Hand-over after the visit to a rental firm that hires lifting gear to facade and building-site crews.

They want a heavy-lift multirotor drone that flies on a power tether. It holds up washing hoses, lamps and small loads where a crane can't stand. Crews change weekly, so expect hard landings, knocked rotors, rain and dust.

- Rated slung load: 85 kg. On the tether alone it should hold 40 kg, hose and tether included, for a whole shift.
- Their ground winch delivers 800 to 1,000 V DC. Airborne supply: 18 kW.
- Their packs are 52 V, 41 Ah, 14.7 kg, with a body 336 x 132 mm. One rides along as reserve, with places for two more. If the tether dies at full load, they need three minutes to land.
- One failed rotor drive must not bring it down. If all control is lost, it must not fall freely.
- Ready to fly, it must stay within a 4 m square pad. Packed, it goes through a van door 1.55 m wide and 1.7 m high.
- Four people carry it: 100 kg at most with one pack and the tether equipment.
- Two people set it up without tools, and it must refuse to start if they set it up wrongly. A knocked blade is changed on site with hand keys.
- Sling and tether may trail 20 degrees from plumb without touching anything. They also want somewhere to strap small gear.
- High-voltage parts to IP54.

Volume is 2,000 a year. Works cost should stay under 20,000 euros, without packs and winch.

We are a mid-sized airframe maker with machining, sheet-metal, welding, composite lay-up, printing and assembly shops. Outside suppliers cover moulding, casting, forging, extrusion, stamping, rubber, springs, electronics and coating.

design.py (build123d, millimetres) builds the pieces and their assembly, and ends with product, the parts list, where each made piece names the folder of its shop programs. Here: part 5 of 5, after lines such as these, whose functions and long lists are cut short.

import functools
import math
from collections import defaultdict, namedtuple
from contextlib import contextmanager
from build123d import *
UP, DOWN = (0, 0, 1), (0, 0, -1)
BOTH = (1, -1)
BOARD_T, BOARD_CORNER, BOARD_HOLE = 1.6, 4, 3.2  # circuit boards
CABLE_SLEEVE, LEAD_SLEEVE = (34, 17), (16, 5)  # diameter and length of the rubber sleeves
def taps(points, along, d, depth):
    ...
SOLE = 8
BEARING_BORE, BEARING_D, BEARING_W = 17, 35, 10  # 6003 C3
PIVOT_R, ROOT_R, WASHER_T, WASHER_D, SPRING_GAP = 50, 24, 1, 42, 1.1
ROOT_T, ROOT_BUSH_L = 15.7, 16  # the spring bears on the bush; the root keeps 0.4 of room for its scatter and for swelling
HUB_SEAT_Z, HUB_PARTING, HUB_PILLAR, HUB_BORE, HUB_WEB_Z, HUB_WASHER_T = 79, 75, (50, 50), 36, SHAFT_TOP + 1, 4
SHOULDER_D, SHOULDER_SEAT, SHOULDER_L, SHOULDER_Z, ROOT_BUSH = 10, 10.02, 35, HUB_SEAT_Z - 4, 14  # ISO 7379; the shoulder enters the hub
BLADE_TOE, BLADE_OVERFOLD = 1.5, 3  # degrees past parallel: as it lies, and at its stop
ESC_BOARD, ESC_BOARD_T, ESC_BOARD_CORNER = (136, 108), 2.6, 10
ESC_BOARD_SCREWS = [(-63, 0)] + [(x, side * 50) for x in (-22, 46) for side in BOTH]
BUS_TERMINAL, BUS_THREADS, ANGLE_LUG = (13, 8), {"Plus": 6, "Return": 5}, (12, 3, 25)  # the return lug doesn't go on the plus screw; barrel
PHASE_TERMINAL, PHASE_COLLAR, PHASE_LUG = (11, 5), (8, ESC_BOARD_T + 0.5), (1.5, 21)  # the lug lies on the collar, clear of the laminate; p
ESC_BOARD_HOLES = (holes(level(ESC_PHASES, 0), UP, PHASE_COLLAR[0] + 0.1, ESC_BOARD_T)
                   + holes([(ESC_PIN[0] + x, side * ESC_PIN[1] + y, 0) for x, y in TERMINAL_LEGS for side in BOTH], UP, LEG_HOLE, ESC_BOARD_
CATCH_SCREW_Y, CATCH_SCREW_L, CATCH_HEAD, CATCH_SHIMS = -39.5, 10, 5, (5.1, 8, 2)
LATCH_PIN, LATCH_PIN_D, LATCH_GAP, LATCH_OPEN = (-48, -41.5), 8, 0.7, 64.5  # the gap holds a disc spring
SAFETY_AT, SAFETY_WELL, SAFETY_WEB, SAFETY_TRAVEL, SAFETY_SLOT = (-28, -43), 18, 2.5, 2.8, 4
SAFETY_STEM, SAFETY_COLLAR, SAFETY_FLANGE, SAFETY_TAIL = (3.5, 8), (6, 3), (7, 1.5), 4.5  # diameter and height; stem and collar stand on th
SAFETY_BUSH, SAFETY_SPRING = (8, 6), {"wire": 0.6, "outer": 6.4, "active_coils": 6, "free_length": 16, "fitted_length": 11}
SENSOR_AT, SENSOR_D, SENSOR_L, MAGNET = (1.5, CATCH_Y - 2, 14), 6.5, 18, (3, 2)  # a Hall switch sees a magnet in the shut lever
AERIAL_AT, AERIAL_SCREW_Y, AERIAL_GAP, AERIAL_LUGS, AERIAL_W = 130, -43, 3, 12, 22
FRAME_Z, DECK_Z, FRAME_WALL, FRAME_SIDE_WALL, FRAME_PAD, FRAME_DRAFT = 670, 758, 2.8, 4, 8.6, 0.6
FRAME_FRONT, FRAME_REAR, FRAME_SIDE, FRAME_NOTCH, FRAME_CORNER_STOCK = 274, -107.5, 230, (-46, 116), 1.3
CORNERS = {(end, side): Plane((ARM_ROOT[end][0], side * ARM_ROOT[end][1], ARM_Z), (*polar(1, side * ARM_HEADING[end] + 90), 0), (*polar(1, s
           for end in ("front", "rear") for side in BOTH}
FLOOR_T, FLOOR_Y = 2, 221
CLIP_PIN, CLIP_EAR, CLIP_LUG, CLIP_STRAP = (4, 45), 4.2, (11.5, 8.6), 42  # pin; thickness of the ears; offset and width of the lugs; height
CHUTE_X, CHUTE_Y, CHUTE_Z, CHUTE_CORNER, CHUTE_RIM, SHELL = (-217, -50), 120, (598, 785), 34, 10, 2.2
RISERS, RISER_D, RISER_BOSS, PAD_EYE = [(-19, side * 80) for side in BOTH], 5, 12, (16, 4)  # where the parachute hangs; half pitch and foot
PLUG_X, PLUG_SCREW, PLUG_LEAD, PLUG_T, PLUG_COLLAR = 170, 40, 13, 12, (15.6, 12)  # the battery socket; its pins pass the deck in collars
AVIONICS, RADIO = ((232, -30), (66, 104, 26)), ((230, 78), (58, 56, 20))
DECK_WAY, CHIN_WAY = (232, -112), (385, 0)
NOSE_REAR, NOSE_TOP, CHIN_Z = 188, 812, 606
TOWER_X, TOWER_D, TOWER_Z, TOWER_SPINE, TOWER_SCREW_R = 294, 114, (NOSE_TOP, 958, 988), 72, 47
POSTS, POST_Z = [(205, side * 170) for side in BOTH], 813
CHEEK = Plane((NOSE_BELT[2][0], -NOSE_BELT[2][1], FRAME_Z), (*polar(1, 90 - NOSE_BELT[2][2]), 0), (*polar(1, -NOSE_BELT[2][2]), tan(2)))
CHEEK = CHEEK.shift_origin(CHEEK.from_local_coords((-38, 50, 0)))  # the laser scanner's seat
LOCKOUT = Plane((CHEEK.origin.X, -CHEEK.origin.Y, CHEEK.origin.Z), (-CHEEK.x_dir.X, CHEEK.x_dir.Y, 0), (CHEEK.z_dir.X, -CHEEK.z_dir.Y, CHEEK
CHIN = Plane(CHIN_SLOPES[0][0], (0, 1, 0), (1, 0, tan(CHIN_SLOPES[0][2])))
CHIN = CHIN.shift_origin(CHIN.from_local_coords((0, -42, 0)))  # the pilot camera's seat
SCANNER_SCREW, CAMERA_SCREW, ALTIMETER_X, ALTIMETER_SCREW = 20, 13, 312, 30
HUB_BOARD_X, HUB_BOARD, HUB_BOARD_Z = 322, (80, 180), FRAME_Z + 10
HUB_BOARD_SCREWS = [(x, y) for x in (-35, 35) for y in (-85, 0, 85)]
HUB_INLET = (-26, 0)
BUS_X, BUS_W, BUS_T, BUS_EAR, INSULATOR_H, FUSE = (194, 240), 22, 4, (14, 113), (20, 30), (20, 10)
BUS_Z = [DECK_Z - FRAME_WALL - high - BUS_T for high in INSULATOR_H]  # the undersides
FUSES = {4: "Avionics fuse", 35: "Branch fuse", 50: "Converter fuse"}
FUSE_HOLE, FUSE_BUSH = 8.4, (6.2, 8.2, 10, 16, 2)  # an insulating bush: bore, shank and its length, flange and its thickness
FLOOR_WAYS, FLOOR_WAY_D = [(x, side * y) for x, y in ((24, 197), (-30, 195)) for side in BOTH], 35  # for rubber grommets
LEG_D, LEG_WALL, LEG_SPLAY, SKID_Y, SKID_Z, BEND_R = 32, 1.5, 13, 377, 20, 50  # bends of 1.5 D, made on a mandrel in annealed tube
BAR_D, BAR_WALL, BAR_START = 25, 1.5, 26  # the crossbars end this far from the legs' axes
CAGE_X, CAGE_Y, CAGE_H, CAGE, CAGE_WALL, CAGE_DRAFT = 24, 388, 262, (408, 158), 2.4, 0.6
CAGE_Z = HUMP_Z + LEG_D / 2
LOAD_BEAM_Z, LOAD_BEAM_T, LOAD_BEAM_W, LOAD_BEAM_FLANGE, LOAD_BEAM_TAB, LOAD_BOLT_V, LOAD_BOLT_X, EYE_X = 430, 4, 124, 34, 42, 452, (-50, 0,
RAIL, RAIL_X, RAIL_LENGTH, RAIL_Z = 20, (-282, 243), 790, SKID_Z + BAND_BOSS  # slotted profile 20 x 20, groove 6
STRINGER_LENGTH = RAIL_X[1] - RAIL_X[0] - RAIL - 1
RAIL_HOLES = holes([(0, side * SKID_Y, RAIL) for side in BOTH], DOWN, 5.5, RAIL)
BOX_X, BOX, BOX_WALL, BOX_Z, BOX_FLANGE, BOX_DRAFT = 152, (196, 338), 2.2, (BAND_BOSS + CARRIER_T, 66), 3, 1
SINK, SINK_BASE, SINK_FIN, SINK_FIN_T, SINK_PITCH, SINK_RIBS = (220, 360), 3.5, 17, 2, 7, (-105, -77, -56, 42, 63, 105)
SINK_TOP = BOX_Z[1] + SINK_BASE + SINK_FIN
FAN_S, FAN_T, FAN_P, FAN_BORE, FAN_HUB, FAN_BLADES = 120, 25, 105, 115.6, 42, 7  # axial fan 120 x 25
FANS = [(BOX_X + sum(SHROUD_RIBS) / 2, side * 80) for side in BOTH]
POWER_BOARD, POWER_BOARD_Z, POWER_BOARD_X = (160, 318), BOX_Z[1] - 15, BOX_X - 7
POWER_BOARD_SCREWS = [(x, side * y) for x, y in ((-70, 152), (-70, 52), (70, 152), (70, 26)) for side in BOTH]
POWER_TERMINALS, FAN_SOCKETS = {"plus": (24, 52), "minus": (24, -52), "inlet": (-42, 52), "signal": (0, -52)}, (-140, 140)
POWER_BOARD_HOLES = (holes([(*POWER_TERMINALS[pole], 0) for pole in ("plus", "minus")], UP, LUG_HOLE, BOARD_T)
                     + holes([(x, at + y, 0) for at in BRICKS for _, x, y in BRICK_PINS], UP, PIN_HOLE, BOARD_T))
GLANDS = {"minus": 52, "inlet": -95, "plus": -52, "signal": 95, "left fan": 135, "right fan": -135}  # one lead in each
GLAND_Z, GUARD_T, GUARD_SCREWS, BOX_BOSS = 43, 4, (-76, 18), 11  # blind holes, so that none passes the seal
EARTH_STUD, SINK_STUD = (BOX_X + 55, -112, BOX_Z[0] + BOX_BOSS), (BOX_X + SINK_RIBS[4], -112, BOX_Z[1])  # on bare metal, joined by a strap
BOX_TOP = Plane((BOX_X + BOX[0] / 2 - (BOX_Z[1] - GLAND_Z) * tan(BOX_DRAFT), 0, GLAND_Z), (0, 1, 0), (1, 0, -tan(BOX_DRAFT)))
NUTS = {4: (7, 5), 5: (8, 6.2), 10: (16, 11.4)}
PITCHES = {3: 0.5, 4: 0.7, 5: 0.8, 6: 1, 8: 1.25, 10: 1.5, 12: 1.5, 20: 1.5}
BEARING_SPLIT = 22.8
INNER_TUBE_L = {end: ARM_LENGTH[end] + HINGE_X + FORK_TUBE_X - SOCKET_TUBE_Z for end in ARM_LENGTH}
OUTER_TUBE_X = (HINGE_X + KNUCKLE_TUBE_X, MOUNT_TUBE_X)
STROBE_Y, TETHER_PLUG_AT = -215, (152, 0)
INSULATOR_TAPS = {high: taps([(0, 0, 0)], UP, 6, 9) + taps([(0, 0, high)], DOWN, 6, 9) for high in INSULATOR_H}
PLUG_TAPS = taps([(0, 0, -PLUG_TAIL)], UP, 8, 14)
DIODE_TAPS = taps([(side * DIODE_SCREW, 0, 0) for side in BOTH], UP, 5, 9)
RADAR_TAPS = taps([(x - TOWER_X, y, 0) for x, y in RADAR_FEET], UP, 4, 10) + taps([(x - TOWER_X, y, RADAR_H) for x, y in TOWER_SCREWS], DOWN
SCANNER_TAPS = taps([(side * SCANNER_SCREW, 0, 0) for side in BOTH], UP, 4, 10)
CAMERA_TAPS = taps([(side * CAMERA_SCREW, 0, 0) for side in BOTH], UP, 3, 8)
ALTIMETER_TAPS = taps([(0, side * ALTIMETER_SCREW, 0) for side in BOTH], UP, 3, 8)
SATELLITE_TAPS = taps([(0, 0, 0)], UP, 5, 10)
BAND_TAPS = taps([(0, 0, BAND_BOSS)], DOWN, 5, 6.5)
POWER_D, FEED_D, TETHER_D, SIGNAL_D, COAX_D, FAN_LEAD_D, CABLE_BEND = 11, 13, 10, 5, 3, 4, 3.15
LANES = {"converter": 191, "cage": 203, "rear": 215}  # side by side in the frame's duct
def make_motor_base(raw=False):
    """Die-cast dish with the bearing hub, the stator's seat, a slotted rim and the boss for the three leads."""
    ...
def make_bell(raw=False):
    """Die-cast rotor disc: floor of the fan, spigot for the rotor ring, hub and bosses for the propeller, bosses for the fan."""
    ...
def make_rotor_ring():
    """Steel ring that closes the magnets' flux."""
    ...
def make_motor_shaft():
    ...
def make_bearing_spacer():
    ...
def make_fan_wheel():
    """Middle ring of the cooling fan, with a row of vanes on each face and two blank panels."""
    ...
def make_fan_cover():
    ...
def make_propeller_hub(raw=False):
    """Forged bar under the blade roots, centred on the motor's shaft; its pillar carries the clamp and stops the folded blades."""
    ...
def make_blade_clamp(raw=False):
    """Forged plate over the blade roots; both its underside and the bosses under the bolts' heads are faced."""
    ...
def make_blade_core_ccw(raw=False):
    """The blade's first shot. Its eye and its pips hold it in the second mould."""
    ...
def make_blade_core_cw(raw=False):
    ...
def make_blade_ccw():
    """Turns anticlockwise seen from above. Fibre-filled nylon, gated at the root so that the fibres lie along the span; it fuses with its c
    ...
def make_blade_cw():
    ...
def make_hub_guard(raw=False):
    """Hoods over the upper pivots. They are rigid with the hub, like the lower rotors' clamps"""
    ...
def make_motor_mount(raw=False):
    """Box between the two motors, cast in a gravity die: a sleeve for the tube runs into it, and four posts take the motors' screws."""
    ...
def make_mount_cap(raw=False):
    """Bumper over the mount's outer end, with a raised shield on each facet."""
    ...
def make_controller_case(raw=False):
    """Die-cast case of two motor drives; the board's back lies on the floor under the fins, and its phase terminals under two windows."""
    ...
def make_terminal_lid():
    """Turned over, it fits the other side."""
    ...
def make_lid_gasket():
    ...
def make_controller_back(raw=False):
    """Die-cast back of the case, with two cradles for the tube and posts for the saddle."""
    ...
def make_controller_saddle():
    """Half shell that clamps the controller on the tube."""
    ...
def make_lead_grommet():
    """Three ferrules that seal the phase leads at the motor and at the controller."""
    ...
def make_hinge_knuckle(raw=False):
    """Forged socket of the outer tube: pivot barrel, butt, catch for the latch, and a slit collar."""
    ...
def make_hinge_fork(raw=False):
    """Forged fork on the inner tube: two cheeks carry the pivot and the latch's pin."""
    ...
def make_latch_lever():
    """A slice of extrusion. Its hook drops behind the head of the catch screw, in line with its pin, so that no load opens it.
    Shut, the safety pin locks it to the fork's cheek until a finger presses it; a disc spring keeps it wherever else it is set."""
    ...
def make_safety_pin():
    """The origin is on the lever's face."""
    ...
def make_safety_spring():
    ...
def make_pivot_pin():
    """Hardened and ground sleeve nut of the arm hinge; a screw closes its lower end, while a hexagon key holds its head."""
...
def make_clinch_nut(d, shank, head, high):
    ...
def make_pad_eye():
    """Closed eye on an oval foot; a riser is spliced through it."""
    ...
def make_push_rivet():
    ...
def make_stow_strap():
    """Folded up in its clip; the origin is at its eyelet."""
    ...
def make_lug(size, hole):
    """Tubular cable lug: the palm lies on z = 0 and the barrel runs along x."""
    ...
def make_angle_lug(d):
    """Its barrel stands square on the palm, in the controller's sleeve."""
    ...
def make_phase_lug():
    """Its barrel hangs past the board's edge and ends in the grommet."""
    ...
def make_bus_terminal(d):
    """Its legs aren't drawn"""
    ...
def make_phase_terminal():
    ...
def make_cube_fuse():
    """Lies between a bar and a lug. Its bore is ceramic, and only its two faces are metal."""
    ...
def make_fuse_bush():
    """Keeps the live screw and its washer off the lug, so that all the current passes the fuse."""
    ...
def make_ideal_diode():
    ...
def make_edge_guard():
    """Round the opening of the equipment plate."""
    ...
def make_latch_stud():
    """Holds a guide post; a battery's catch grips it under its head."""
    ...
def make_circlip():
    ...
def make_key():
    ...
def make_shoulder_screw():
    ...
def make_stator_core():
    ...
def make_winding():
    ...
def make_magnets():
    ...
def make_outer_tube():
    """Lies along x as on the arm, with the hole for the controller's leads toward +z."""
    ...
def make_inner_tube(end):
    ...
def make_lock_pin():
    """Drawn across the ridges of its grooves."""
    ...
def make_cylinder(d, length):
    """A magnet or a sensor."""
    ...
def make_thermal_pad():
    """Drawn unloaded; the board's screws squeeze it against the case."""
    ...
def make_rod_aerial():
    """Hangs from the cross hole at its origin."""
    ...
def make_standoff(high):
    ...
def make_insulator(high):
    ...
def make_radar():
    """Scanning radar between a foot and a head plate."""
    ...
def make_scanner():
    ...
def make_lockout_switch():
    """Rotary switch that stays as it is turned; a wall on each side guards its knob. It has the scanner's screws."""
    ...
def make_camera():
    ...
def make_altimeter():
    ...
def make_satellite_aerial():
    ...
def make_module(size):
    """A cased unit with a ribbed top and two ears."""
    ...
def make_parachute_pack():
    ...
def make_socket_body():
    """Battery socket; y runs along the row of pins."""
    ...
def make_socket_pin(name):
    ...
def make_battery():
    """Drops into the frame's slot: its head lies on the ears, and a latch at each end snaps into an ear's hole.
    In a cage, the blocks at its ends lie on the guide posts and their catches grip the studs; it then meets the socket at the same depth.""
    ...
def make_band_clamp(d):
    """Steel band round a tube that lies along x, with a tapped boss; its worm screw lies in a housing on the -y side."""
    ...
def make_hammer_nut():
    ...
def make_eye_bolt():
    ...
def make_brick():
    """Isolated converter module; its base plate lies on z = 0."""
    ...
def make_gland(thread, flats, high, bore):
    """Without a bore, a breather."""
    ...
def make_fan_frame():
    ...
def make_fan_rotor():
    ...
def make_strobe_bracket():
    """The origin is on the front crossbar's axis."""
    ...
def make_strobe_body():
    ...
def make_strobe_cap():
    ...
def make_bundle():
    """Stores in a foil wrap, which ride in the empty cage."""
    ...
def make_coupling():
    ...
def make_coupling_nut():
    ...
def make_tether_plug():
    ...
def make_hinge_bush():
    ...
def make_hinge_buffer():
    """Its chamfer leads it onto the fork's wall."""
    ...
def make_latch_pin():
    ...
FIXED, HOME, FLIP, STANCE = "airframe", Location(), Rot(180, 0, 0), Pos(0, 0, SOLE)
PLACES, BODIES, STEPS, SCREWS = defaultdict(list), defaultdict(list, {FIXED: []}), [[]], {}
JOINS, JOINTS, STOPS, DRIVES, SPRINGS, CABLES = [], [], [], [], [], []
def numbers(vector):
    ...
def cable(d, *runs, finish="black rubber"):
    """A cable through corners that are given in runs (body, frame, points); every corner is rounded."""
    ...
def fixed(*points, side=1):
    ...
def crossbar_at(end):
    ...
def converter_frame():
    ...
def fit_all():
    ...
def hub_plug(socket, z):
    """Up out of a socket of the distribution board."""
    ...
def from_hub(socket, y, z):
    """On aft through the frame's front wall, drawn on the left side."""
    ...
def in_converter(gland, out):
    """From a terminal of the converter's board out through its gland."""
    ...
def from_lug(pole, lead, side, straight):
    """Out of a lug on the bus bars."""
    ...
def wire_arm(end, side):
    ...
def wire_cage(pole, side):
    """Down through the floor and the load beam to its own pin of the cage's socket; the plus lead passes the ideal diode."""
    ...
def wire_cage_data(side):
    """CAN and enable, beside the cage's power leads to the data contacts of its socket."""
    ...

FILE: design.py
def wire_supply():
    x, y = FLOOR_WAYS[2][0], LANES["converter"]
    for pole, side in enumerate((-1, 1)):
        bay = [(212, 135, 686), (206, y, 686)] if pole else [(158, 128, 684), (164, y + 1, 684)]
        cable(FEED_D, from_lug(pole, "feed", side, 20), fixed(*bay, (100, y, 686), (x, y, 722), (x, y - 2, 586), (-75, 75, 586), side=side),
              *[(body, at, points[::-1]) for body, at, points in in_converter("minus" if pole else "plus", 50)[::-1]])
        for hand in BOTH:
            wire_cage(pole, hand)
        inlet, turn = (HUB_BOARD_X + HUB_INLET[0], 2.5), from_lug(pole, "feed", -side, 18)
        cable(SIGNAL_D, turn, fixed((BUS_X[pole] - 23, 71, 684), (BUS_X[1] - 4, 50, 684), (FRAME_FRONT - 22, 50, 708), (FRAME_FRONT + 14, 50, 710),
                                    (*inlet, 706), (*inlet, HUB_BOARD_Z + BOARD_T), side=-side))
    floor, (x, y) = CAGE_Z + CAGE_WALL, (CAGE_X + TETHER_PLUG_AT[0], -CAGE_Y)
    cable(TETHER_D, *in_converter("inlet", 48), fixed((-40, -110, 530), (*COUPLING_AT, 520), (*COUPLING_AT, LOAD_BEAM_Z + LOAD_BEAM_T + 24)))
    at, (u, v, w) = converter_frame(), EARTH_STUD
    cable(COAX_D, (FIXED, at * Location(BOX_TOP), [(GLANDS["inlet"] + 3, 0, 0), (GLANDS["inlet"] + 3, 0, -22)]), (FIXED, at, [(u, v, w + 3.5)]), finish="green plastic")
    edge = POWER_BOARD_X + POWER_BOARD[0] / 2 + 12
    cable(COAX_D, (FIXED, at, [(u, v, w + 3.5), (edge, v, w + 4), (edge, v, SINK_STUD[2] - 4), (*SINK_STUD[:2], SINK_STUD[2] - 3.5)]), finish="green plastic")
    coil = [(x - 36 + i * 36, y + j * 62, floor + 150 - 2.7 * k) for k, (i, j) in enumerate(10 * [(1, -1), (-1, -1), (-1, 1), (1, 1)])]
    cable(TETHER_D, fixed((*COUPLING_AT, LOAD_BEAM_Z - 22), (*COUPLING_AT, 368), (150, -220, 380), (150, -268, 426), (150, -346, 424), (x - 4, y + 40, 310),
                          *coil[:-1], (x, y + 63, floor + 14), (x, y + 30, floor + 14)), finish="orange rubber")


def wire_signals():
    (x, y), at = FLOOR_WAYS[2], converter_frame()
    aft = [(222, 90, 676), (176, LANES["converter"], 674), (60, LANES["converter"], 676), (x + 10, y + 1, 692), (x + 10, y + 1, 566)]
    cable(SIGNAL_D, *in_converter("signal", 42), fixed((-110, 130, 572), *aft[::-1], *from_hub("converter", 54, 704)[::-1]))
    for (u, v), socket, gland in zip(FANS, FAN_SOCKETS, (GLANDS["left fan"], GLANDS["right fan"])):
        end = math.copysign(SINK[1] / 2 + 14, v)
        cable(FAN_LEAD_D, (FIXED, at, [(u, v + math.copysign(FAN_S / 2, v), SINK_TOP + 8), (u, end, SINK_TOP + 8), (BOX_X + 110, end, SINK_TOP)]),
              (FIXED, at * Location(BOX_TOP), [(gland, 8, 52), (gland, 0, 26), (gland, 0, -30)]), (FIXED, at, [(POWER_BOARD_X + POWER_TERMINALS["signal"][0], -socket, GLAND_Z)]))
    cable(SIGNAL_D, fixed(*from_hub("parachute", 54, 704), *aft, (CHUTE_X[1] - 22, 0, 560), (CHUTE_X[1] - 22, 0, CHUTE_Z[0] + SHELL), side=-1))
    strobe, way = crossbar_at("front").position, (FLOOR_WAYS[0][0], FLOOR_WAYS[0][1] - 11)
    cable(COAX_D, fixed(*from_hub("strobe", 66, 710), (252, 100, 690), (200, way[1], 674), (way[0] + 30, way[1] - 2, 680), (*way, 682), (*way, 610), (190, 194, 596),
                        (strobe.X + 18, -STROBE_Y, strobe.Z + 70), (strobe.X + 30, -STROBE_Y, strobe.Z + 46), side=-1))
    cable(COAX_D, fixed(*from_hub("battery", 64, 718)[:-1], (254, 64, 718), (256, 50, 745), (PLUG_X + 20, 0, 745), (PLUG_X, 0, 745), (PLUG_X, 0, DECK_Z)))
    for side in BOTH:
        wire_cage_data(side)
        u, v = POSTS[0][0] + 13, POSTS[0][1]
        cable(COAX_D, fixed((u, v, POST_Z), (u, v, 792), (u, 130, 792), (AVIONICS[0][0], side * AVIONICS[0][1], 796), (AVIONICS[0][0] + 8, side * AVIONICS[0][1] - 14, DECK_Z + AVIONICS[1][2]), side=side))
        cable(COAX_D, (FIXED, Location(CORNERS["rear", side]), [(0, AERIAL_SCREW_Y + 6, AERIAL_AT - 4.5), (0, -34, AERIAL_AT - 30), (0, -36, 70), (0, -52, 10)]),
              fixed((x - 34, y - 7, 646), (x - 10, y - 5, 646), (x - 10, y - 5, 746), (170, y - 7, 746), (DECK_WAY[0], 160, 744), side=side),
              fixed((DECK_WAY[0] + 2 * side, DECK_WAY[1], 742), (DECK_WAY[0] + 2 * side, DECK_WAY[1], 790), (RADIO[0][0], RADIO[0][1] + 8 * side, 794),
                    (RADIO[0][0], RADIO[0][1] + 8 * side, DECK_Z + RADIO[1][2])), finish="blue plastic")
    for (centre, size), socket in ((AVIONICS, "flight controller"), (RADIO, "radio")):
        cable(SIGNAL_D, fixed(*hub_plug(socket, 770), (centre[0] + size[0] / 2, centre[1], 770)))
    cable(SIGNAL_D, fixed(*hub_plug("radar", 740), (TOWER_X, 0, 780), (TOWER_X, 0, NOSE_TOP)))
    cable(SIGNAL_D, fixed(*hub_plug("scanner", 716)), (FIXED, Location(CHEEK), [(0, 0, -30), (0, 0, 0)]))
    cable(COAX_D, (FIXED, Location(CHEEK), [(0, 4, 0), (0, 4, -18)]), fixed((296, -66, 774), (AVIONICS[0][0] + AVIONICS[1][0] / 2, -66, 774)))
    cable(COAX_D, fixed(*hub_plug("lockout", 712)), (FIXED, Location(LOCKOUT), [(0, 0, -30), (0, 0, 0)]))
    for x, y, lead in ((CHIN_WAY[0], -2, hub_plug("camera", 702)), (CHIN_WAY[0] + 3, 1, [(RADIO[0][0] + RADIO[1][0] / 2, 64, 768), (300, 64, 768), (372, 8, 730)])):
        cable(COAX_D, fixed(*lead, (x, y, 702), (x, y, 654)), (FIXED, Location(CHIN), [(y, 0, -18), (y, 0, 0)]))
    cable(COAX_D, fixed(*hub_plug("altimeter", 702), (CHIN_WAY[0] - 1, 2, 702), (CHIN_WAY[0] - 1, 2, 656), (ALTIMETER_X, 0, 636), (ALTIMETER_X, 0, CHIN_Z)))


def rig_parachute():
    """Two aramid risers from the pack, through the lid's notches, to the eyes on the frame."""
    z = CHUTE_Z[1] + RISER_D / 2
    for x, y in RISERS:
        cable(RISER_D, fixed((CHUTE_X[1] - SHELL, y, z), (CHUTE_X[1] + 16, y, z), (x - 2, y, DECK_Z + PAD_EYE[1] + 11)), finish="black fabric")


def wire_all():
    for corner in CORNERS:
        wire_arm(*corner)
    wire_supply()
    wire_signals()
    rig_parachute()


# ---------------------------------------------------------------- parts list and product

def made(material, finish, *names):
    return {name: {"folder": name.lower().replace(" ", "_"), "material": material, "finish": finish} for name in names}


def bought(name, material, finish, grams, **more):
    return {"bought": name, "material": material, "finish": finish, "grams": grams, **more}


def stem(d, start, end):
    return [{"male": True, "d": d, "pitch": PITCHES[d], "from": [0, 0, start], "to": [0, 0, end]}]


def tapped(drillings):
    return [{"male": False, "d": h.d, "pitch": PITCHES[h.d], "from": numbers(h.at), "to": numbers(h.at + h.along * h.depth)} for h in drillings]


def standoff(high, grams):
    return bought(f"male-female hexagon standoff M3 x {high} + 6, 5.5 across flats, brass", "brass", "brass", grams,
                  threads=stem(3, 0, -6) + tapped(taps([(0, 0, high)], DOWN, 3, 6)))


def carbon_tube(length):
    return bought(f"carbon tube 60 x 2, cut to {length}, drilled, with an insulating glass ply at its ends", "carbon fibre", CARBON, round(0.56 * length))


def gland(name, thread, grams):
    return bought(f"{name}, M{thread} x 1.5, nylon, IP68", "PA6", BLACK, grams, threads=stem(thread, 0, -8))


def screw_entry(standard, d, length):
    return {"bought": f"{standard} {'' if standard == 'TAPPING' else 'M'}{d}x{length}", "finish": "black zinc steel" if standard == "ISO4762" else "stainless steel"}


def placed(piece, shape):
    return [at * shape for at in PLACES[piece]]


def all_joints(word, angle):
    return {joint["name"]: angle for joint in JOINTS if joint["name"].split()[-1] in word.split()}


PALE, GREY, BLACK, CARBON = "#d9d9d7 plastic", "#85878b plastic", "#242528 plastic", "#2b2d31 plastic"
PALE_PAINT, BLACK_PAINT, BEIGE, ANODISED = "#d9d9d7 paint", "#242528 paint", "#b9ad98 paint", "#242528 anodised aluminium"
STATOR_UNIT = "wound stator 155 x 16, 36 slots, 60 rpm/V, 52 V 210 A peak"
SOCKET_UNIT = "battery socket 62 V 600 A, 1500 A for 10 s, with guide pins and data contacts"
STROBE_UNIT = "anti-collision strobe 12 V 6 W on a tube clamp"
FAN_UNIT = "axial fan with brushless motor, 120 x 120 x 25, 12 V 3.6 W"
PIECES = {
    **made("acetal (POM)", "white plastic", "Guide post"),
    **made("alloy steel 42CrMo4", "steel", "Motor shaft"),
    **made("aluminium 5052-H32", PALE_PAINT, "Floor plate", "Bus hatch"),
    **made("aluminium 5052-H32", BLACK_PAINT, "Load beam", "Converter carrier", "Fan shroud", "End guard"),
    **made("aluminium 5052-H32", "#8d939b paint", "Equipment plate"),
    **made("aluminium 5052-H32", "#b4b5b3 paint", "Terminal lid"),
    **made("aluminium 6061-T6", ANODISED, "Arm socket", "Hinge fork", "Hinge knuckle", "Latch lever", "Propeller hub", "Blade clamp", "Leg saddle right", "Leg saddle left", "Leg tee", "Eye doubler"),
    **made("aluminium 6061-T6", BLACK_PAINT, "Leg front", "Leg rear", "Crossbar front", "Crossbar rear", "Skid loop"),
    **made("aluminium 6063-T6", "aluminium", "Cross rail", "Stringer"),
    **made("aluminium 6063-T6", "#b9ad98 anodised aluminium", "Heat sink"),
    **made("aluminium A380", PALE_PAINT, "Centre frame", "Motor base", "Bell"),
    **made("aluminium A380", "#b4b5b3 paint", "Controller case"),
    **made("aluminium A356", BLACK_PAINT, "Motor mount"),
    **made("aluminium A380", BLACK_PAINT, "Controller back", "Tee cap", "Cage hanger right", "Cage hanger left"),
    **made("aluminium A380", BEIGE, "Converter case"),
    **made("copper", "tin-plated copper", "Bus bar", "Return bar"),
    **made("FR4", "green", "Distribution board", "Drive board", "Converter board"),
    **made("free-cutting steel 11SMnPb30", "steel", "Bearing spacer"),
    **made("mild steel S235", PALE_PAINT, "Rotor ring"),
    **made("PA6-GF30", BLACK, "Arm clip", "Aerial clamp", "Mount cap", "Controller saddle", "Hub guard", "Foot", "Battery cage", "Skid clamp"),
    **made("PA6-GF30", CARBON, "Blade CCW", "Blade CW", "Blade core CCW", "Blade core CW"),
    **made("PA6-GF30", PALE, "Fan wheel", "Fan cover"),
    **made("PC-ABS", PALE, "Nose shell", "Chin shell"),
    **made("PC-ABS", GREY, "Radome", "Radome cap", "Parachute box", "Parachute lid"),
    **made("rubber EPDM", "#b4b5b3 rubber", "Lead grommet"),
    **made("rubber EPDM", "black rubber", "Lid gasket"),
    **made("stainless steel 303", "stainless steel", "Safety pin"),
    **made("stainless steel 304", "stainless steel", "Safety spring"),
    **made("stainless steel 420", "stainless steel", "Pivot pin"),
    **{f"Inner tube {end}": carbon_tube(length) for end, length in INNER_TUBE_L.items()},
    "Outer tube": carbon_tube(OUTER_TUBE_X[1] - OUTER_TUBE_X[0]),
    "Stator core": bought(STATOR_UNIT, "electrical steel", "#4a4f55 paint", 540),
    "Stator winding": bought(STATOR_UNIT, "copper", "#7c2b1d paint", 460),
    "Magnets": bought("rotor of 42 neodymium magnets N45SH, 162.4 x 156.4 x 18", "neodymium", "nickel", 185),
    "Bearing outer ring": {"bought": "BEARING 6003"},
    "Bearing inner ring": {"bought": "BEARING 6003"},
    "Circlip": bought("bore circlip DIN 472 35 x 1.5, groove 37 x 1.6", "spring steel", "blackened steel", 3.3, flexible=True),
    "Key": bought("parallel key DIN6885 A 4 x 4 x 16, steel C45", "steel C45", "steel", 1.9),
    "Blade bolt": bought("shoulder screw 10 x 35, M8, ISO 7379, 12.9", "alloy steel 12.9", "blackened steel", 35.8, threads=stem(8, -2.8, -13)),
    "Blade bush": bought("plain bush 10 x 14 x 16, sintered bronze", "sintered bronze", "bronze", 8),
    "Thrust washer": bought("thrust washer 10.2 x 42 x 1, glass fabric with PTFE", "glass-filled PTFE", "white plastic", 2.6),
    "Thrust ring": bought("thrust washer 20.4 x 42 x 1, glass fabric with PTFE", "glass-filled PTFE", "white plastic", 2.1),
    "Blade spring": bought("disc spring DIN 2093 B, 20 x 10.2 x 0.8, 745 N", "spring steel 51CrV4", "blackened steel", 1.5, flexible=True),
    "Lock pin": bought("grooved pin with round head ISO 8746 5 x 8", "stainless steel 303", "stainless steel", 2.1),
    "Safety bush": bought("plain bush 6 x 8 x 6, brass", "brass", "brass", 1.1),
    "Catch shims": bought("pack of shim rings 5 x 8, 0.1 to 1 thick, stainless", "stainless steel 304", "stainless steel", 0.5),
    "Latch magnet": {"bought": f"MAGNET {MAGNET[0]}x{MAGNET[1]}"},
    "Hinge buffer": bought("polyurethane buffer 8 x 8, 90 Shore A", "polyurethane rubber", "black rubber", 0.5),
    "Lock sensor": bought("Hall switch 6.5 x 18 for either pole, on at 30 mT and off at 22, open collector, 12 V 0.1 W, IP67", "stainless steel 303", "stainless steel", 3),
    "Clip pin": bought("slotted spring pin ISO 8752 4 x 45", "spring steel", "blackened steel", 2.7),
    "Stow strap": bought("hook-and-loop strap 25 x 900 with an eyelet, folded", "nylon fabric", "black fabric", 14),
    "Latch spring": bought("disc spring DIN 2093 B, 16 x 8.2 x 0.6, 410 N", "spring steel 51CrV4", "blackened steel", 0.7, flexible=True),
    "Lead sleeve": bought("flanged rubber sleeve 11 x 16 x 5, EPDM", "rubber EPDM", "black rubber", 1),

    "Cable sleeve": bought("flanged rubber sleeve 29 x 34 x 17, EPDM", "rubber EPDM", "black rubber", 6),
    "Case seal": bought("round silicone cord 2, 60 Shore A, joined to a loop of 1055", "silicone", "red rubber", 4),
    "Clinch nut M4": {"bought": "CLINCH M4"},
    "Clinch nut M6": {"bought": "CLINCH M6"},
    "Clinch standoff M3x12": {"bought": "STANDOFF M3x12"},
    "Pad eye": bought("forged pad eye 45 x 13 for two M6, breaks at 16 kN", "stainless steel 316", "stainless steel", 19),
    "Push rivet": bought("nylon push rivet 3.2 x 8", "PA66", BLACK, 0.1),
    "Edge guard": bought("slotted edge guard for 1.5 mm sheet, nose 8, polyurethane, ring of 300", "polyurethane rubber", "black rubber", 55, flexible=True),
    "Latch stud": bought("latch stud 10, M5 x 35", "stainless steel 303", "stainless steel", 9, threads=stem(5, -18, -35)),
    "Floor grommet": bought("rubber grommet for a 35 mm hole, 35 x 28, 2 mm panel", "rubber", "black rubber", 5.3, flexible=True),
    "Washer M8": {"bought": "ISO7089 M8"},
    "Large washer M8": bought("hardened clamping washer DIN 6340 M8, 23 x 4, zinc flake", "steel C45", "zinc steel", 11.3),
    "Hinge bush": bought("flanged composite bush 12 x 14 x 12, flange 20", "mild steel strip with sintered bronze and PTFE lining", "tin-plated steel", 4.9),
    "Latch pin": {"bought": "ISO2338 8x80"},
    "Thermal pad": bought("self-adhesive thermal pad 51 x 96 x 0.65, 6 W/mK", "silicone", "grey rubber", 10),
    "Rod aerial": bought("dipole aerial 2.4 and 5.8 GHz", "ABS", BLACK, 18),
    **{name: bought(f"bus bar insulator 19 x {high}, M6", "polyester, glass-filled", "#b03a2a plastic", 4 + 0.6 * high, threads=tapped(INSULATOR_TAPS[high]))
       for name, high in zip(("Insulator", "Tall insulator"), INSULATOR_H)},
    "Bus spacer": bought("contact spacer 8.4 x 13 x 10, tinned copper", "copper", "tin-plated copper", 7),
    **{f"Cable lug {size}": bought(f"narrow tubular cable lug {size} mm2 for M6", "copper", "tin-plated copper", grams) for size, grams in ((4, 4), (35, 17), (50, 24))},
    **{f"Fuse lug {size}": bought(f"narrow tubular cable lug {size} mm2 for M8", "copper", "tin-plated copper", grams) for size, grams in ((4, 4), (35, 17), (50, 24))},
    **{FUSES[size]: bought(f"bolt-on cube fuse 58 V {amps} A for an insulated stud 8", "ceramic and copper", BLACK, 14) for size, amps in ((4, 30), (35, 300), (50, 400))},
    "Fuse bush": bought("insulating shoulder bush for M6, 6.2 x 8.2 x 10, flange 16 x 2", "glass-epoxy laminate G11", "#b9b46a plastic", 1),
    **{f"{pole} lug": bought(f"insulated 90 degree cable lug 35 mm2 for M{d}", "copper", "tin-plated copper", 15) for pole, d in BUS_THREADS.items()},
    **{f"{pole} terminal": bought(f"board terminal 13 x 13 x 8 with 25 legs, M{d}, 350 A", "brass", "tin-plated brass", 11, threads=tapped(taps([(0, 0, 0)], UP, d, BUS_TERMINAL[1])))
       for pole, d in BUS_THREADS.items()},
    "Phase lug": bought("narrow tubular cable lug 16 mm2 for M5", "copper", "tin-plated copper", 3.5),
    "Phase terminal": bought("solder-in board terminal 11 x 5 with a collar 8, M5, 210 A", "brass", "tin-plated brass", 4,
                             threads=tapped(taps([(0, 0, PHASE_COLLAR[1])], DOWN, 5, PHASE_COLLAR[1] + PHASE_TERMINAL[1]))),
    "Spring washer M6": bought("conical spring washer DIN 6796 M6, 14 x 1.5", "spring steel", "zinc steel", 1.4),
    "Toothed washer M4": bought("toothed washer DIN 6797 A M4", "stainless steel 304", "stainless steel", 0.1),
    "Toothed washer M3": bought("toothed washer DIN 6797 A M3", "stainless steel 304", "stainless steel", 0.05),
    "Ideal diode": bought("ideal diode module 80 V 300 A, potted, with two studs", "aluminium", BLACK_PAINT, 85, threads=tapped(DIODE_TAPS)),
    "Standoff M3x15": standoff(15, 3.3),
    "Flight controller": bought("flight controller with IMU, barometer and RTK receiver, 12 V 10 W", "aluminium", BLACK_PAINT, 260),
    "Radio": bought("radio link 2.4 and 5.8 GHz, 12 V 8 W", "aluminium", BLACK_PAINT, 110),
    "Radar": bought("scanning radar, 360 x 90 degrees, 12 V 18 W", "aluminium", BLACK_PAINT, 620, threads=tapped(RADAR_TAPS)),
    "Satellite aerial": bought("RTK helix aerial", "ASA", GREY, 35, threads=tapped(SATELLITE_TAPS)),
    "Laser scanner": bought("laser scanner, 300000 points a second, 12 V 6.5 W", "aluminium", "#3c4148 paint", 265, threads=tapped(SCANNER_TAPS)),
    "Lockout switch": bought("latching rotary switch with guard walls, 64 x 44 x 38, 12 V, IP67", "PA6-GF30", "orange plastic", 60, threads=tapped(SCANNER_TAPS)),
    "Pilot camera": bought("pilot camera, 12 V 2 W", "aluminium", GREY, 40, threads=tapped(CAMERA_TAPS)),
    "Altimeter": bought("downward radar, 12 V 5 W", "PC", GREY, 90, threads=tapped(ALTIMETER_TAPS)),
    "Parachute pack": bought("packed parachute with gas generator, trigger and its own cell", "nylon", "orange plastic", 2300),
    "Socket body": bought(SOCKET_UNIT, "PA6-GF30", BLACK, 34),
    "Contact pin": bought(SOCKET_UNIT, "copper", "gold", 62, threads=tapped(PLUG_TAPS)),
    "Guide pin": bought(SOCKET_UNIT, "brass", "gold", 18),
    "Battery": bought("lithium battery 52 V 41 Ah with protection board, thermistor, fuse, CAN port and power switch with precharge", "PC", "#a9abad plastic", 14700),
    "Rail clamp": bought("band clamp for tube 32, boss M5", "stainless steel 304", "stainless steel", 22, threads=tapped(BAND_TAPS)),
    "Leg clamp": bought("band clamp for tube 32, boss M5, black", "stainless steel 304", BLACK_PAINT, 22, threads=tapped(BAND_TAPS)),
    "Crossbar clamp": bought("band clamp for tube 25, boss M5", "stainless steel 304", "stainless steel", 25, threads=tapped(BAND_TAPS)),
    "Hammer nut": bought("hammer nut for profile 20, slot 6, M5, steel", "mild steel", "zinc steel", 1, threads=tapped(taps([(0, 0, 1.3)], DOWN, 5, 4.4))),
    "Eye bolt": bought("long-shank eye bolt M10 x 30, 230 kg, stainless A2", "stainless steel 304", "stainless steel", 100, threads=stem(10, 0, -EYE_SHANK)),
    "Converter brick": bought("isolated DC-DC module, 800 to 1000 V in, 44 to 58 V 6 kW out, voltage and current limit set over CAN, with ORing output", "aluminium", BLACK, 330),
    "Cable gland": gland("cable gland for 7 to 13 mm", 20, 13),
    "Small gland": gland("cable gland for 3 to 6.5 mm", 12, 4),
    "Breather": gland("drain and breather plug", 12, 3),
    "Fan frame": bought(FAN_UNIT, "PBT-GF30", BLACK, 101),
    "Fan rotor": bought(FAN_UNIT, "PBT-GF30", BLACK, 70),
    "Strobe bracket": bought(STROBE_UNIT, "PA6-GF30", BLACK, 35),
    "Strobe body": bought(STROBE_UNIT, "PC", "#e2401c plastic", 55),
    "Strobe cap": bought(STROBE_UNIT, "PC", GREY, 15),
    "Tether coupling": bought("keyed panel coupling 1000 V 30 A, M20", "PA6", BLACK, 40, threads=stem(20, 0, -14)),
    "Coupling nut": bought("lock nut M20 x 1.5", "PA6", BLACK, 2, threads=tapped(taps([(0, 0, 0)], UP, 20, 6))),
    "Tether plug": bought("keyed tether plug 1000 V 30 A with interlock", "PA6", "orange plastic", 90),
    "Foil bundle": bought("stores in a foil wrap", "foam", "aluminium", 150, prop=True),
    **{f"Lock nut M{d}": {"bought": f"ISO10511 M{d}"} for d in NUTS}}

if __name__ == "__main__":
    fit_all()
    wire_all()
    assembly = Compound(children=[
        *placed("Centre frame", make_centre_frame()),  # Centre frame
        *placed("Floor plate", make_floor_plate()),  # Floor plate
        *placed("Bus hatch", make_bus_hatch()),  # Bus hatch
        *placed("Bus bar", make_bus_bar(0)),  # Bus bar
        *placed("Return bar", make_bus_bar(1)),  # Return bar
        *placed("Nose shell", make_nose_shell()),  # Nose shell
        *placed("Chin shell", make_chin_shell()),  # Chin shell
        *placed("Radome", make_radome()),  # Radome
        *placed("Radome cap", make_radome_cap()),  # Radome cap
        *placed("Parachute box", make_parachute_box()),  # Parachute box
        *placed("Parachute lid", make_parachute_lid()),  # Parachute lid
        *placed("Arm clip", make_arm_clip()),  # Arm clip
        *placed("Distribution board", make_board(HUB_BOARD, HUB_BOARD_SCREWS)),  # Distribution board
        *placed("Arm socket", make_arm_socket()),  # Arm socket
        *placed("Aerial clamp", make_aerial_clamp()),  # Aerial clamp
        *placed("Hinge fork", make_hinge_fork()),  # Hinge fork
        *placed("Hinge knuckle", make_hinge_knuckle()),  # Hinge knuckle
        *placed("Pivot pin", make_pivot_pin()),  # Pivot pin
        *placed("Latch lever", make_latch_lever()),  # Latch lever
        *placed("Safety pin", make_safety_pin()),  # Safety pin
        *placed("Safety spring", make_safety_spring()),  # Safety spring
        *placed("Motor mount", make_motor_mount()),  # Motor mount
        *placed("Mount cap", make_mount_cap()),  # Mount cap
        *placed("Controller case", make_controller_case()),  # Controller case
        *placed("Controller back", make_controller_back()),  # Controller back
        *placed("Controller saddle", make_controller_saddle()),  # Controller saddle
        *placed("Drive board", make_board(ESC_BOARD, ESC_BOARD_SCREWS, ESC_BOARD_HOLES, ESC_BOARD_T, ESC_BOARD_CORNER)),  # Drive board
        *placed("Terminal lid", make_terminal_lid()),  # Terminal lid
        *placed("Lid gasket", make_lid_gasket()),  # Lid gasket
        *placed("Lead grommet", make_lead_grommet()),  # Lead grommet
        *placed("Motor base", make_motor_base()),  # Motor base
        *placed("Bearing spacer", make_bearing_spacer()),  # Bearing spacer
        *placed("Motor shaft", make_motor_shaft()),  # Motor shaft
        *placed("Bell", make_bell()),  # Bell
        *placed("Rotor ring", make_rotor_ring()),  # Rotor ring
        *placed("Fan wheel", make_fan_wheel()),  # Fan wheel
        *placed("Fan cover", make_fan_cover()),  # Fan cover
        *placed("Propeller hub", make_propeller_hub()),  # Propeller hub
        *placed("Blade clamp", make_blade_clamp()),  # Blade clamp
        *placed("Blade CCW", make_blade_ccw()),  # Blade CCW
        *placed("Blade CW", make_blade_cw()),  # Blade CW
        *placed("Blade core CCW", make_blade_core_ccw()),  # Blade core CCW
        *placed("Blade core CW", make_blade_core_cw()),  # Blade core CW
        *placed("Hub guard", make_hub_guard()),  # Hub guard
        *placed("Leg saddle right", make_leg_saddle_right()),  # Leg saddle right
        *placed("Leg saddle left", make_leg_saddle_left()),  # Leg saddle left
        *placed("Leg front", make_leg("front")),  # Leg front
        *placed("Leg rear", make_leg("rear")),  # Leg rear
        *placed("Crossbar front", make_crossbar("front")),  # Crossbar front
        *placed("Crossbar rear", make_crossbar("rear")),  # Crossbar rear
        *placed("Leg tee", make_leg_tee()),  # Leg tee
        *placed("Tee cap", make_tee_cap()),  # Tee cap
        *placed("Skid loop", make_skid_loop()),  # Skid loop
        *placed("Foot", make_foot()),  # Foot
        *placed("Cage hanger right", make_cage_hanger_right()),  # Cage hanger right
        *placed("Cage hanger left", make_cage_hanger_left()),  # Cage hanger left
        *placed("Load beam", make_load_beam()),  # Load beam
        *placed("Eye doubler", make_eye_doubler()),  # Eye doubler
        *placed("Battery cage", make_battery_cage()),  # Battery cage
        *placed("Skid clamp", make_skid_clamp()),  # Skid clamp
        *placed("Guide post", make_guide_post()),  # Guide post
        *placed("Cross rail", make_rail(RAIL_LENGTH, RAIL_HOLES)),  # Cross rail
        *placed("Stringer", make_rail(STRINGER_LENGTH)),  # Stringer
        *placed("Equipment plate", make_equipment_plate()),  # Equipment plate
        *placed("Converter carrier", make_converter_carrier()),  # Converter carrier
        *placed("Converter case", make_converter_case()),  # Converter case
        *placed("Heat sink", make_heat_sink()),  # Heat sink
        *placed("Converter board", make_board(POWER_BOARD, POWER_BOARD_SCREWS, POWER_BOARD_HOLES)),  # Converter board
        *placed("Fan shroud", make_fan_shroud()),  # Fan shroud
        *placed("End guard", make_end_guard()),  # End guard
        *placed("Inner tube front", make_inner_tube("front")),  # Inner tube front
        *placed("Inner tube rear", make_inner_tube("rear")),  # Inner tube rear
        *placed("Outer tube", make_outer_tube()),  # Outer tube
        *placed("Stator core", make_stator_core()),  # Stator core
        *placed("Stator winding", make_winding()),  # Stator winding
        *placed("Magnets", make_magnets()),  # Magnets
        *placed("Bearing outer ring", make_ring(BEARING_SPLIT, BEARING_D, BEARING_W)),  # Bearing outer ring
        *placed("Bearing inner ring", make_ring(BEARING_BORE, BEARING_SPLIT, BEARING_W)),  # Bearing inner ring
        *placed("Circlip", make_circlip()),  # Circlip
        *placed("Key", make_key()),  # Key
        *placed("Blade bolt", make_shoulder_screw()),  # Blade bolt
        *placed("Blade bush", make_ring(SHOULDER_D + 0.03, ROOT_BUSH, ROOT_BUSH_L)),  # Blade bush
        *placed("Thrust washer", make_ring(10.2, WASHER_D, WASHER_T)),  # Thrust washer
        *placed("Thrust ring", make_ring(20.4, WASHER_D, WASHER_T)),  # Thrust ring
        *placed("Blade spring", make_disc_spring(20, 10.2, 0.8, 1.35)),  # Blade spring
        *placed("Lock pin", make_lock_pin()),  # Lock pin
        *placed("Safety bush", make_ring(SAFETY_COLLAR[0], *SAFETY_BUSH)),  # Safety bush
        *placed("Catch shims", make_ring(*CATCH_SHIMS)),  # Catch shims
        *placed("Latch magnet", make_cylinder(*MAGNET)),  # Latch magnet
        *placed("Hinge buffer", make_hinge_buffer()),  # Hinge buffer
        *placed("Lock sensor", make_cylinder(SENSOR_D, SENSOR_L)),  # Lock sensor
        *placed("Clip pin", make_ring(2.4, CLIP_PIN[0] + 0.04, CLIP_PIN[1])),  # Clip pin
        *placed("Stow strap", make_stow_strap()),  # Stow strap
        *placed("Latch spring", make_disc_spring(16, 8.2, 0.6, 1.05)),  # Latch spring
        *placed("Lead sleeve", make_sleeve(*LEAD_SLEEVE)),  # Lead sleeve
        *placed("Cable sleeve", make_sleeve(*CABLE_SLEEVE)),  # Cable sleeve
        *placed("Case seal", make_case_seal()),  # Case seal
        *placed("Clinch nut M4", make_clinch_nut(4, 5.4, 7.9, 2)),  # Clinch nut M4
        *placed("Clinch nut M6", make_clinch_nut(6, 8.7, 11, 4)),  # Clinch nut M6
        *placed("Clinch standoff M3x12", make_ring(3, 4.2, HUB_BOARD_Z - FRAME_Z + FLOOR_T)),  # Clinch standoff M3x12
        *placed("Pad eye", make_pad_eye()),  # Pad eye
        *placed("Push rivet", make_push_rivet()),  # Push rivet
        *placed("Edge guard", make_edge_guard()),  # Edge guard
        *placed("Latch stud", make_latch_stud()),  # Latch stud
        *placed("Floor grommet", make_grommet()),  # Floor grommet
        *placed("Washer M8", make_ring(8.4, 16, 1.6)),  # Washer M8
        *placed("Large washer M8", make_ring(8.4, 23, HUB_WASHER_T)),  # Large washer M8
        *placed("Hinge bush", make_hinge_bush()),  # Hinge bush
        *placed("Latch pin", make_latch_pin()),  # Latch pin
        *placed("Thermal pad", make_thermal_pad()),  # Thermal pad
        *placed("Rod aerial", make_rod_aerial()),  # Rod aerial
        *placed("Insulator", make_insulator(INSULATOR_H[0])),  # Insulator
        *placed("Tall insulator", make_insulator(INSULATOR_H[1])),  # Tall insulator
        *placed("Bus spacer", make_ring(8.4, 13, BUS_Z[0] - BUS_Z[1])),  # Bus spacer
        *placed("Cable lug 4", make_lug(4, 6.4)),  # Cable lug 4
        *placed("Cable lug 35", make_lug(35, 6.4)),  # Cable lug 35
        *placed("Cable lug 50", make_lug(50, 6.4)),  # Cable lug 50
        *placed("Fuse lug 4", make_lug(4, FUSE_HOLE)),  # Fuse lug 4
        *placed("Fuse lug 35", make_lug(35, FUSE_HOLE)),  # Fuse lug 35
        *placed("Fuse lug 50", make_lug(50, FUSE_HOLE)),  # Fuse lug 50
        *placed("Fuse bush", make_fuse_bush()),  # Fuse bush
        *placed("Plus lug", make_angle_lug(BUS_THREADS["Plus"])),  # Plus lug
        *placed("Return lug", make_angle_lug(BUS_THREADS["Return"])),  # Return lug
        *placed("Plus terminal", make_bus_terminal(BUS_THREADS["Plus"])),  # Plus terminal
        *placed("Return terminal", make_bus_terminal(BUS_THREADS["Return"])),  # Return terminal
        *placed("Phase lug", make_phase_lug()),  # Phase lug
        *placed("Phase terminal", make_phase_terminal()),  # Phase terminal
        *placed("Avionics fuse", make_cube_fuse()),  # Avionics fuse
        *placed("Branch fuse", make_cube_fuse()),  # Branch fuse
        *placed("Converter fuse", make_cube_fuse()),  # Converter fuse
        *placed("Spring washer M6", make_ring(6.4, 14, 1.5)),  # Spring washer M6
        *placed("Toothed washer M4", make_ring(4.3, 8, 0.5)),  # Toothed washer M4
        *placed("Toothed washer M3", make_ring(3.2, 6, 0.4)),  # Toothed washer M3
        *placed("Ideal diode", make_ideal_diode()),  # Ideal diode
        *placed("Standoff M3x15", make_standoff(15)),  # Standoff M3x15
        *placed("Flight controller", make_module(AVIONICS[1])),  # Flight controller
        *placed("Radio", make_module(RADIO[1])),  # Radio
        *placed("Radar", make_radar()),  # Radar
        *placed("Satellite aerial", make_satellite_aerial()),  # Satellite aerial
        *placed("Laser scanner", make_scanner()),  # Laser scanner
        *placed("Lockout switch", make_lockout_switch()),  # Lockout switch
        *placed("Pilot camera", make_camera()),  # Pilot camera
        *placed("Altimeter", make_altimeter()),  # Altimeter
        *placed("Parachute pack", make_parachute_pack()),  # Parachute pack
        *placed("Socket body", make_socket_body()),  # Socket body
        *placed("Contact pin", make_socket_pin("Contact pin")),  # Contact pin
        *placed("Guide pin", make_socket_pin("Guide pin")),  # Guide pin
        *placed("Battery", make_battery()),  # Battery
        *placed("Rail clamp", make_band_clamp(LEG_D)),  # Rail clamp
        *placed("Leg clamp", make_band_clamp(LEG_D)),  # Leg clamp
        *placed("Crossbar clamp", make_band_clamp(BAR_D)),  # Crossbar clamp
        *placed("Hammer nut", make_hammer_nut()),  # Hammer nut
        *placed("Eye bolt", make_eye_bolt()),  # Eye bolt
        *placed("Converter brick", make_brick()),  # Converter brick
        *placed("Cable gland", make_gland(20, 25, 27, 13.8)),  # Cable gland
        *placed("Small gland", make_gland(12, 15, 20, 6.5)),  # Small gland
        *placed("Breather", make_gland(12, 15, 8, 0)),  # Breather
        *placed("Fan frame", make_fan_frame()),  # Fan frame
        *placed("Fan rotor", make_fan_rotor()),  # Fan rotor
        *placed("Strobe bracket", make_strobe_bracket()),  # Strobe bracket
        *placed("Strobe body", make_strobe_body()),  # Strobe body
        *placed("Strobe cap", make_strobe_cap()),  # Strobe cap
        *placed("Tether coupling", make_coupling()),  # Tether coupling
        *placed("Coupling nut", make_coupling_nut()),  # Coupling nut
        *placed("Tether plug", make_tether_plug()),  # Tether plug
        *placed("Foil bundle", make_bundle()),  # Foil bundle
        *placed("Lock nut M4", make_nut(4)),  # Lock nut M4
        *placed("Lock nut M5", make_nut(5)),  # Lock nut M5
        *placed("Lock nut M10", make_nut(10)),  # Lock nut M10
        *placed("Cap screw M3x8", make_screw("ISO4762", 3, 8)),  # Cap screw M3x8
        *placed("Cap screw M4x8", make_screw("ISO4762", 4, 8)),  # Cap screw M4x8
        *placed("Cap screw M4x10", make_screw("ISO4762", 4, 10)),  # Cap screw M4x10
        *placed("Cap screw M4x16", make_screw("ISO4762", 4, 16)),  # Cap screw M4x16
        *placed("Cap screw M4x20", make_screw("ISO4762", 4, 20)),  # Cap screw M4x20
        *placed("Cap screw M5x10", make_screw("ISO4762", 5, 10)),  # Cap screw M5x10
        *placed("Cap screw M5x14", make_screw("ISO4762", 5, 14)),  # Cap screw M5x14
        *placed("Cap screw M5x16", make_screw("ISO4762", 5, 16)),  # Cap screw M5x16
        *placed("Cap screw M5x20", make_screw("ISO4762", 5, 20)),  # Cap screw M5x20
        *placed("Cap screw M5x25", make_screw("ISO4762", 5, 25)),  # Cap screw M5x25
        *placed("Cap screw M5x50", make_screw("ISO4762", 5, 50)),  # Cap screw M5x50
        *placed("Cap screw M6x10", make_screw("ISO4762", 6, 10)),  # Cap screw M6x10
        *placed("Cap screw M6x12", make_screw("ISO4762", 6, 12)),  # Cap screw M6x12
        *placed("Cap screw M6x14", make_screw("ISO4762", 6, 14)),  # Cap screw M6x14
        *placed("Cap screw M6x16", make_screw("ISO4762", 6, 16)),  # Cap screw M6x16
        *placed("Cap screw M6x30", make_screw("ISO4762", 6, 30)),  # Cap screw M6x30
        *placed("Cap screw M6x55", make_screw("ISO4762", 6, 55)),  # Cap screw M6x55
        *placed("Cap screw M8x12", make_screw("ISO4762", 8, 12)),  # Cap screw M8x12
        *placed("Cap screw M8x16", make_screw("ISO4762", 8, 16)),  # Cap screw M8x16
        *placed("Cap screw M8x25", make_screw("ISO4762", 8, 25)),  # Cap screw M8x25
        *placed("Button screw M3x5", make_screw("ISO7380", 3, 5)),  # Button screw M3x5
        *placed("Button screw M3x6", make_screw("ISO7380", 3, 6)),  # Button screw M3x6
        *placed("Button screw M3x8", make_screw("ISO7380", 3, 8)),  # Button screw M3x8
        *placed("Button screw M4x6", make_screw("ISO7380", 4, 6)),  # Button screw M4x6
        *placed("Button screw M4x8", make_screw("ISO7380", 4, 8)),  # Button screw M4x8
        *placed("Button screw M4x10", make_screw("ISO7380", 4, 10)),  # Button screw M4x10
        *placed("Button screw M4x12", make_screw("ISO7380", 4, 12)),  # Button screw M4x12
        *placed("Button screw M5x6", make_screw("ISO7380", 5, 6)),  # Button screw M5x6
        *placed("Button screw M5x8", make_screw("ISO7380", 5, 8)),  # Button screw M5x8
        *placed("Button screw M5x10", make_screw("ISO7380", 5, 10)),  # Button screw M5x10
        *placed("Button screw M5x12", make_screw("ISO7380", 5, 12)),  # Button screw M5x12
        *placed("Tapping screw 4.2x9.5", make_screw("TAPPING", 4.2, 9.5)),  # Tapping screw 4.2x9.5
        *placed("Tapping screw 4.2x16", make_screw("TAPPING", 4.2, 16)),  # Tapping screw 4.2x16
        *placed("Tapping screw 5.5x9.5", make_screw("TAPPING", 5.5, 9.5)),  # Tapping screw 5.5x9.5
    ])
    product = {
        "name": "Tethered coaxial heavy-lift drone",
        "yearly": 2000,
        "pieces": {**PIECES, **{name: screw_entry(*size) for name, size in SCREWS.items()}},
        "bodies": dict(BODIES),
        "joins": JOINS,
        "joints": JOINTS,
        "stops": STOPS,
        "springs": SPRINGS,
        "drives": DRIVES,
        "balances": True,
        # 85 kg is the airframe's rating, on batteries. At the budget mass the tether alone lifts 44 with 18 kW, but 36 with the 16 kW that the converter gives at 52 V; the battery makes up the rest.
        "tools": [{"on": "Eye bolt-1", "at": [EYE_X, 0, SOLE + LOAD_BEAM_Z - 35], "payload_kg": 85}],
        "carries": [{"on": ["Eye bolt-1"], "newtons": 834}],
        # Tether, 800 to 1000 V 23 A: tether plug, inlet gland, a fuse in both poles of each of three modules, whose outputs lie in parallel.
        #   The supply is isolated and watched by the ground station's insulation monitor; the earth core ends on the case, and a strap goes on to the heat sink.
        # Bus, 44 to 58 V: 530 A in a hover with the rated load, 1400 A for seconds at peak torque. The battery's 600 A socket is bolted straight to both bars.
        #   Each lead has its own screw, and each plus lead a fuse, whose screw is insulated from the lug: converter 400 A on 50 mm2, arms and cages 300 A on 35 mm2, distribution board 30 A on 4 mm2.
        #   The converter gives 310 A at most. The battery reports over CAN, and the modules follow its voltage and hold its charging current under 40 A.
        #   An ideal diode in each cage's lead keeps the empty socket dead, and lets a second battery share the load without being charged.
        #   All three sockets are wired alike, seen from the battery, and each has CAN and enable on its data contacts.
        # Each drive board has two three-phase bridges of two transistors a switch; three bolted 16 mm2 leads reach each motor. No brakes, no encoders: it senses the back voltage.
        #   Shunts in each phase hold the current to 210 A, a thermistor watches each bridge, and braking stops when the bus passes 60 V.
        #   Each drive caps its motor's speed at 2080 rpm.
        #   Its bus leads are bolted on M6 and M5, so that they can't be crossed. The Hall switch of its arm's latch ends on it too; no drive starts while a lever is open.
        # 12 V, 2 x 3.3 A from converters for 36 to 160 V on the distribution board, with a fuse to each outlet: radio, radar, scanner, camera, altimeter, strobe, fans
        #   and parachute trigger. The flight controller is fed from both. A signal cable (CAN and enable) reaches each drive board, the converter and each battery;
        #   data cables run from the scanner to the flight controller and from the camera to the radio.
        # Stop: the pilot's stop signal or the parachute trigger drops the enable line of all drives and of the converter; a command over CAN then opens the switch of
        #   every battery, in the deck and in the cages, and the bus is dead. On the ground, a radio link lost for a second does the same.
        #   The flight controller reads the lockout switch through the distribution board before it raises the enable line, and not again until the line has dropped.
        "cables": CABLES,
        "order": STEPS[0],
        "show": [{"move": all_joints("catch", SAFETY_TRAVEL), "seconds": 0.1},
                 {"move": all_joints("latch", LATCH_OPEN), "seconds": 0.3},
                 {"move": all_joints("arm", 25), "seconds": 0.6},
                 {"move": all_joints("arm", 0), "seconds": 0.6},
                 {"move": all_joints("latch", 0), "seconds": 0.3},
                 {"move": all_joints("catch", 0), "seconds": 0.1},
                 {"move": all_joints("a b", 90 + BLADE_TOE), "seconds": 1.2},
                 {"move": all_joints("rotor fan", 1800), "seconds": 3.3, "steady": True}],
        # 55 kg aircraft, 14.7 kg battery, 4 kg converter; carrier, plate, rails and pigtail are estimated at 5 kg.
        "spec": {"grams": 78700, "volts": 1000, "watts": 18000}}
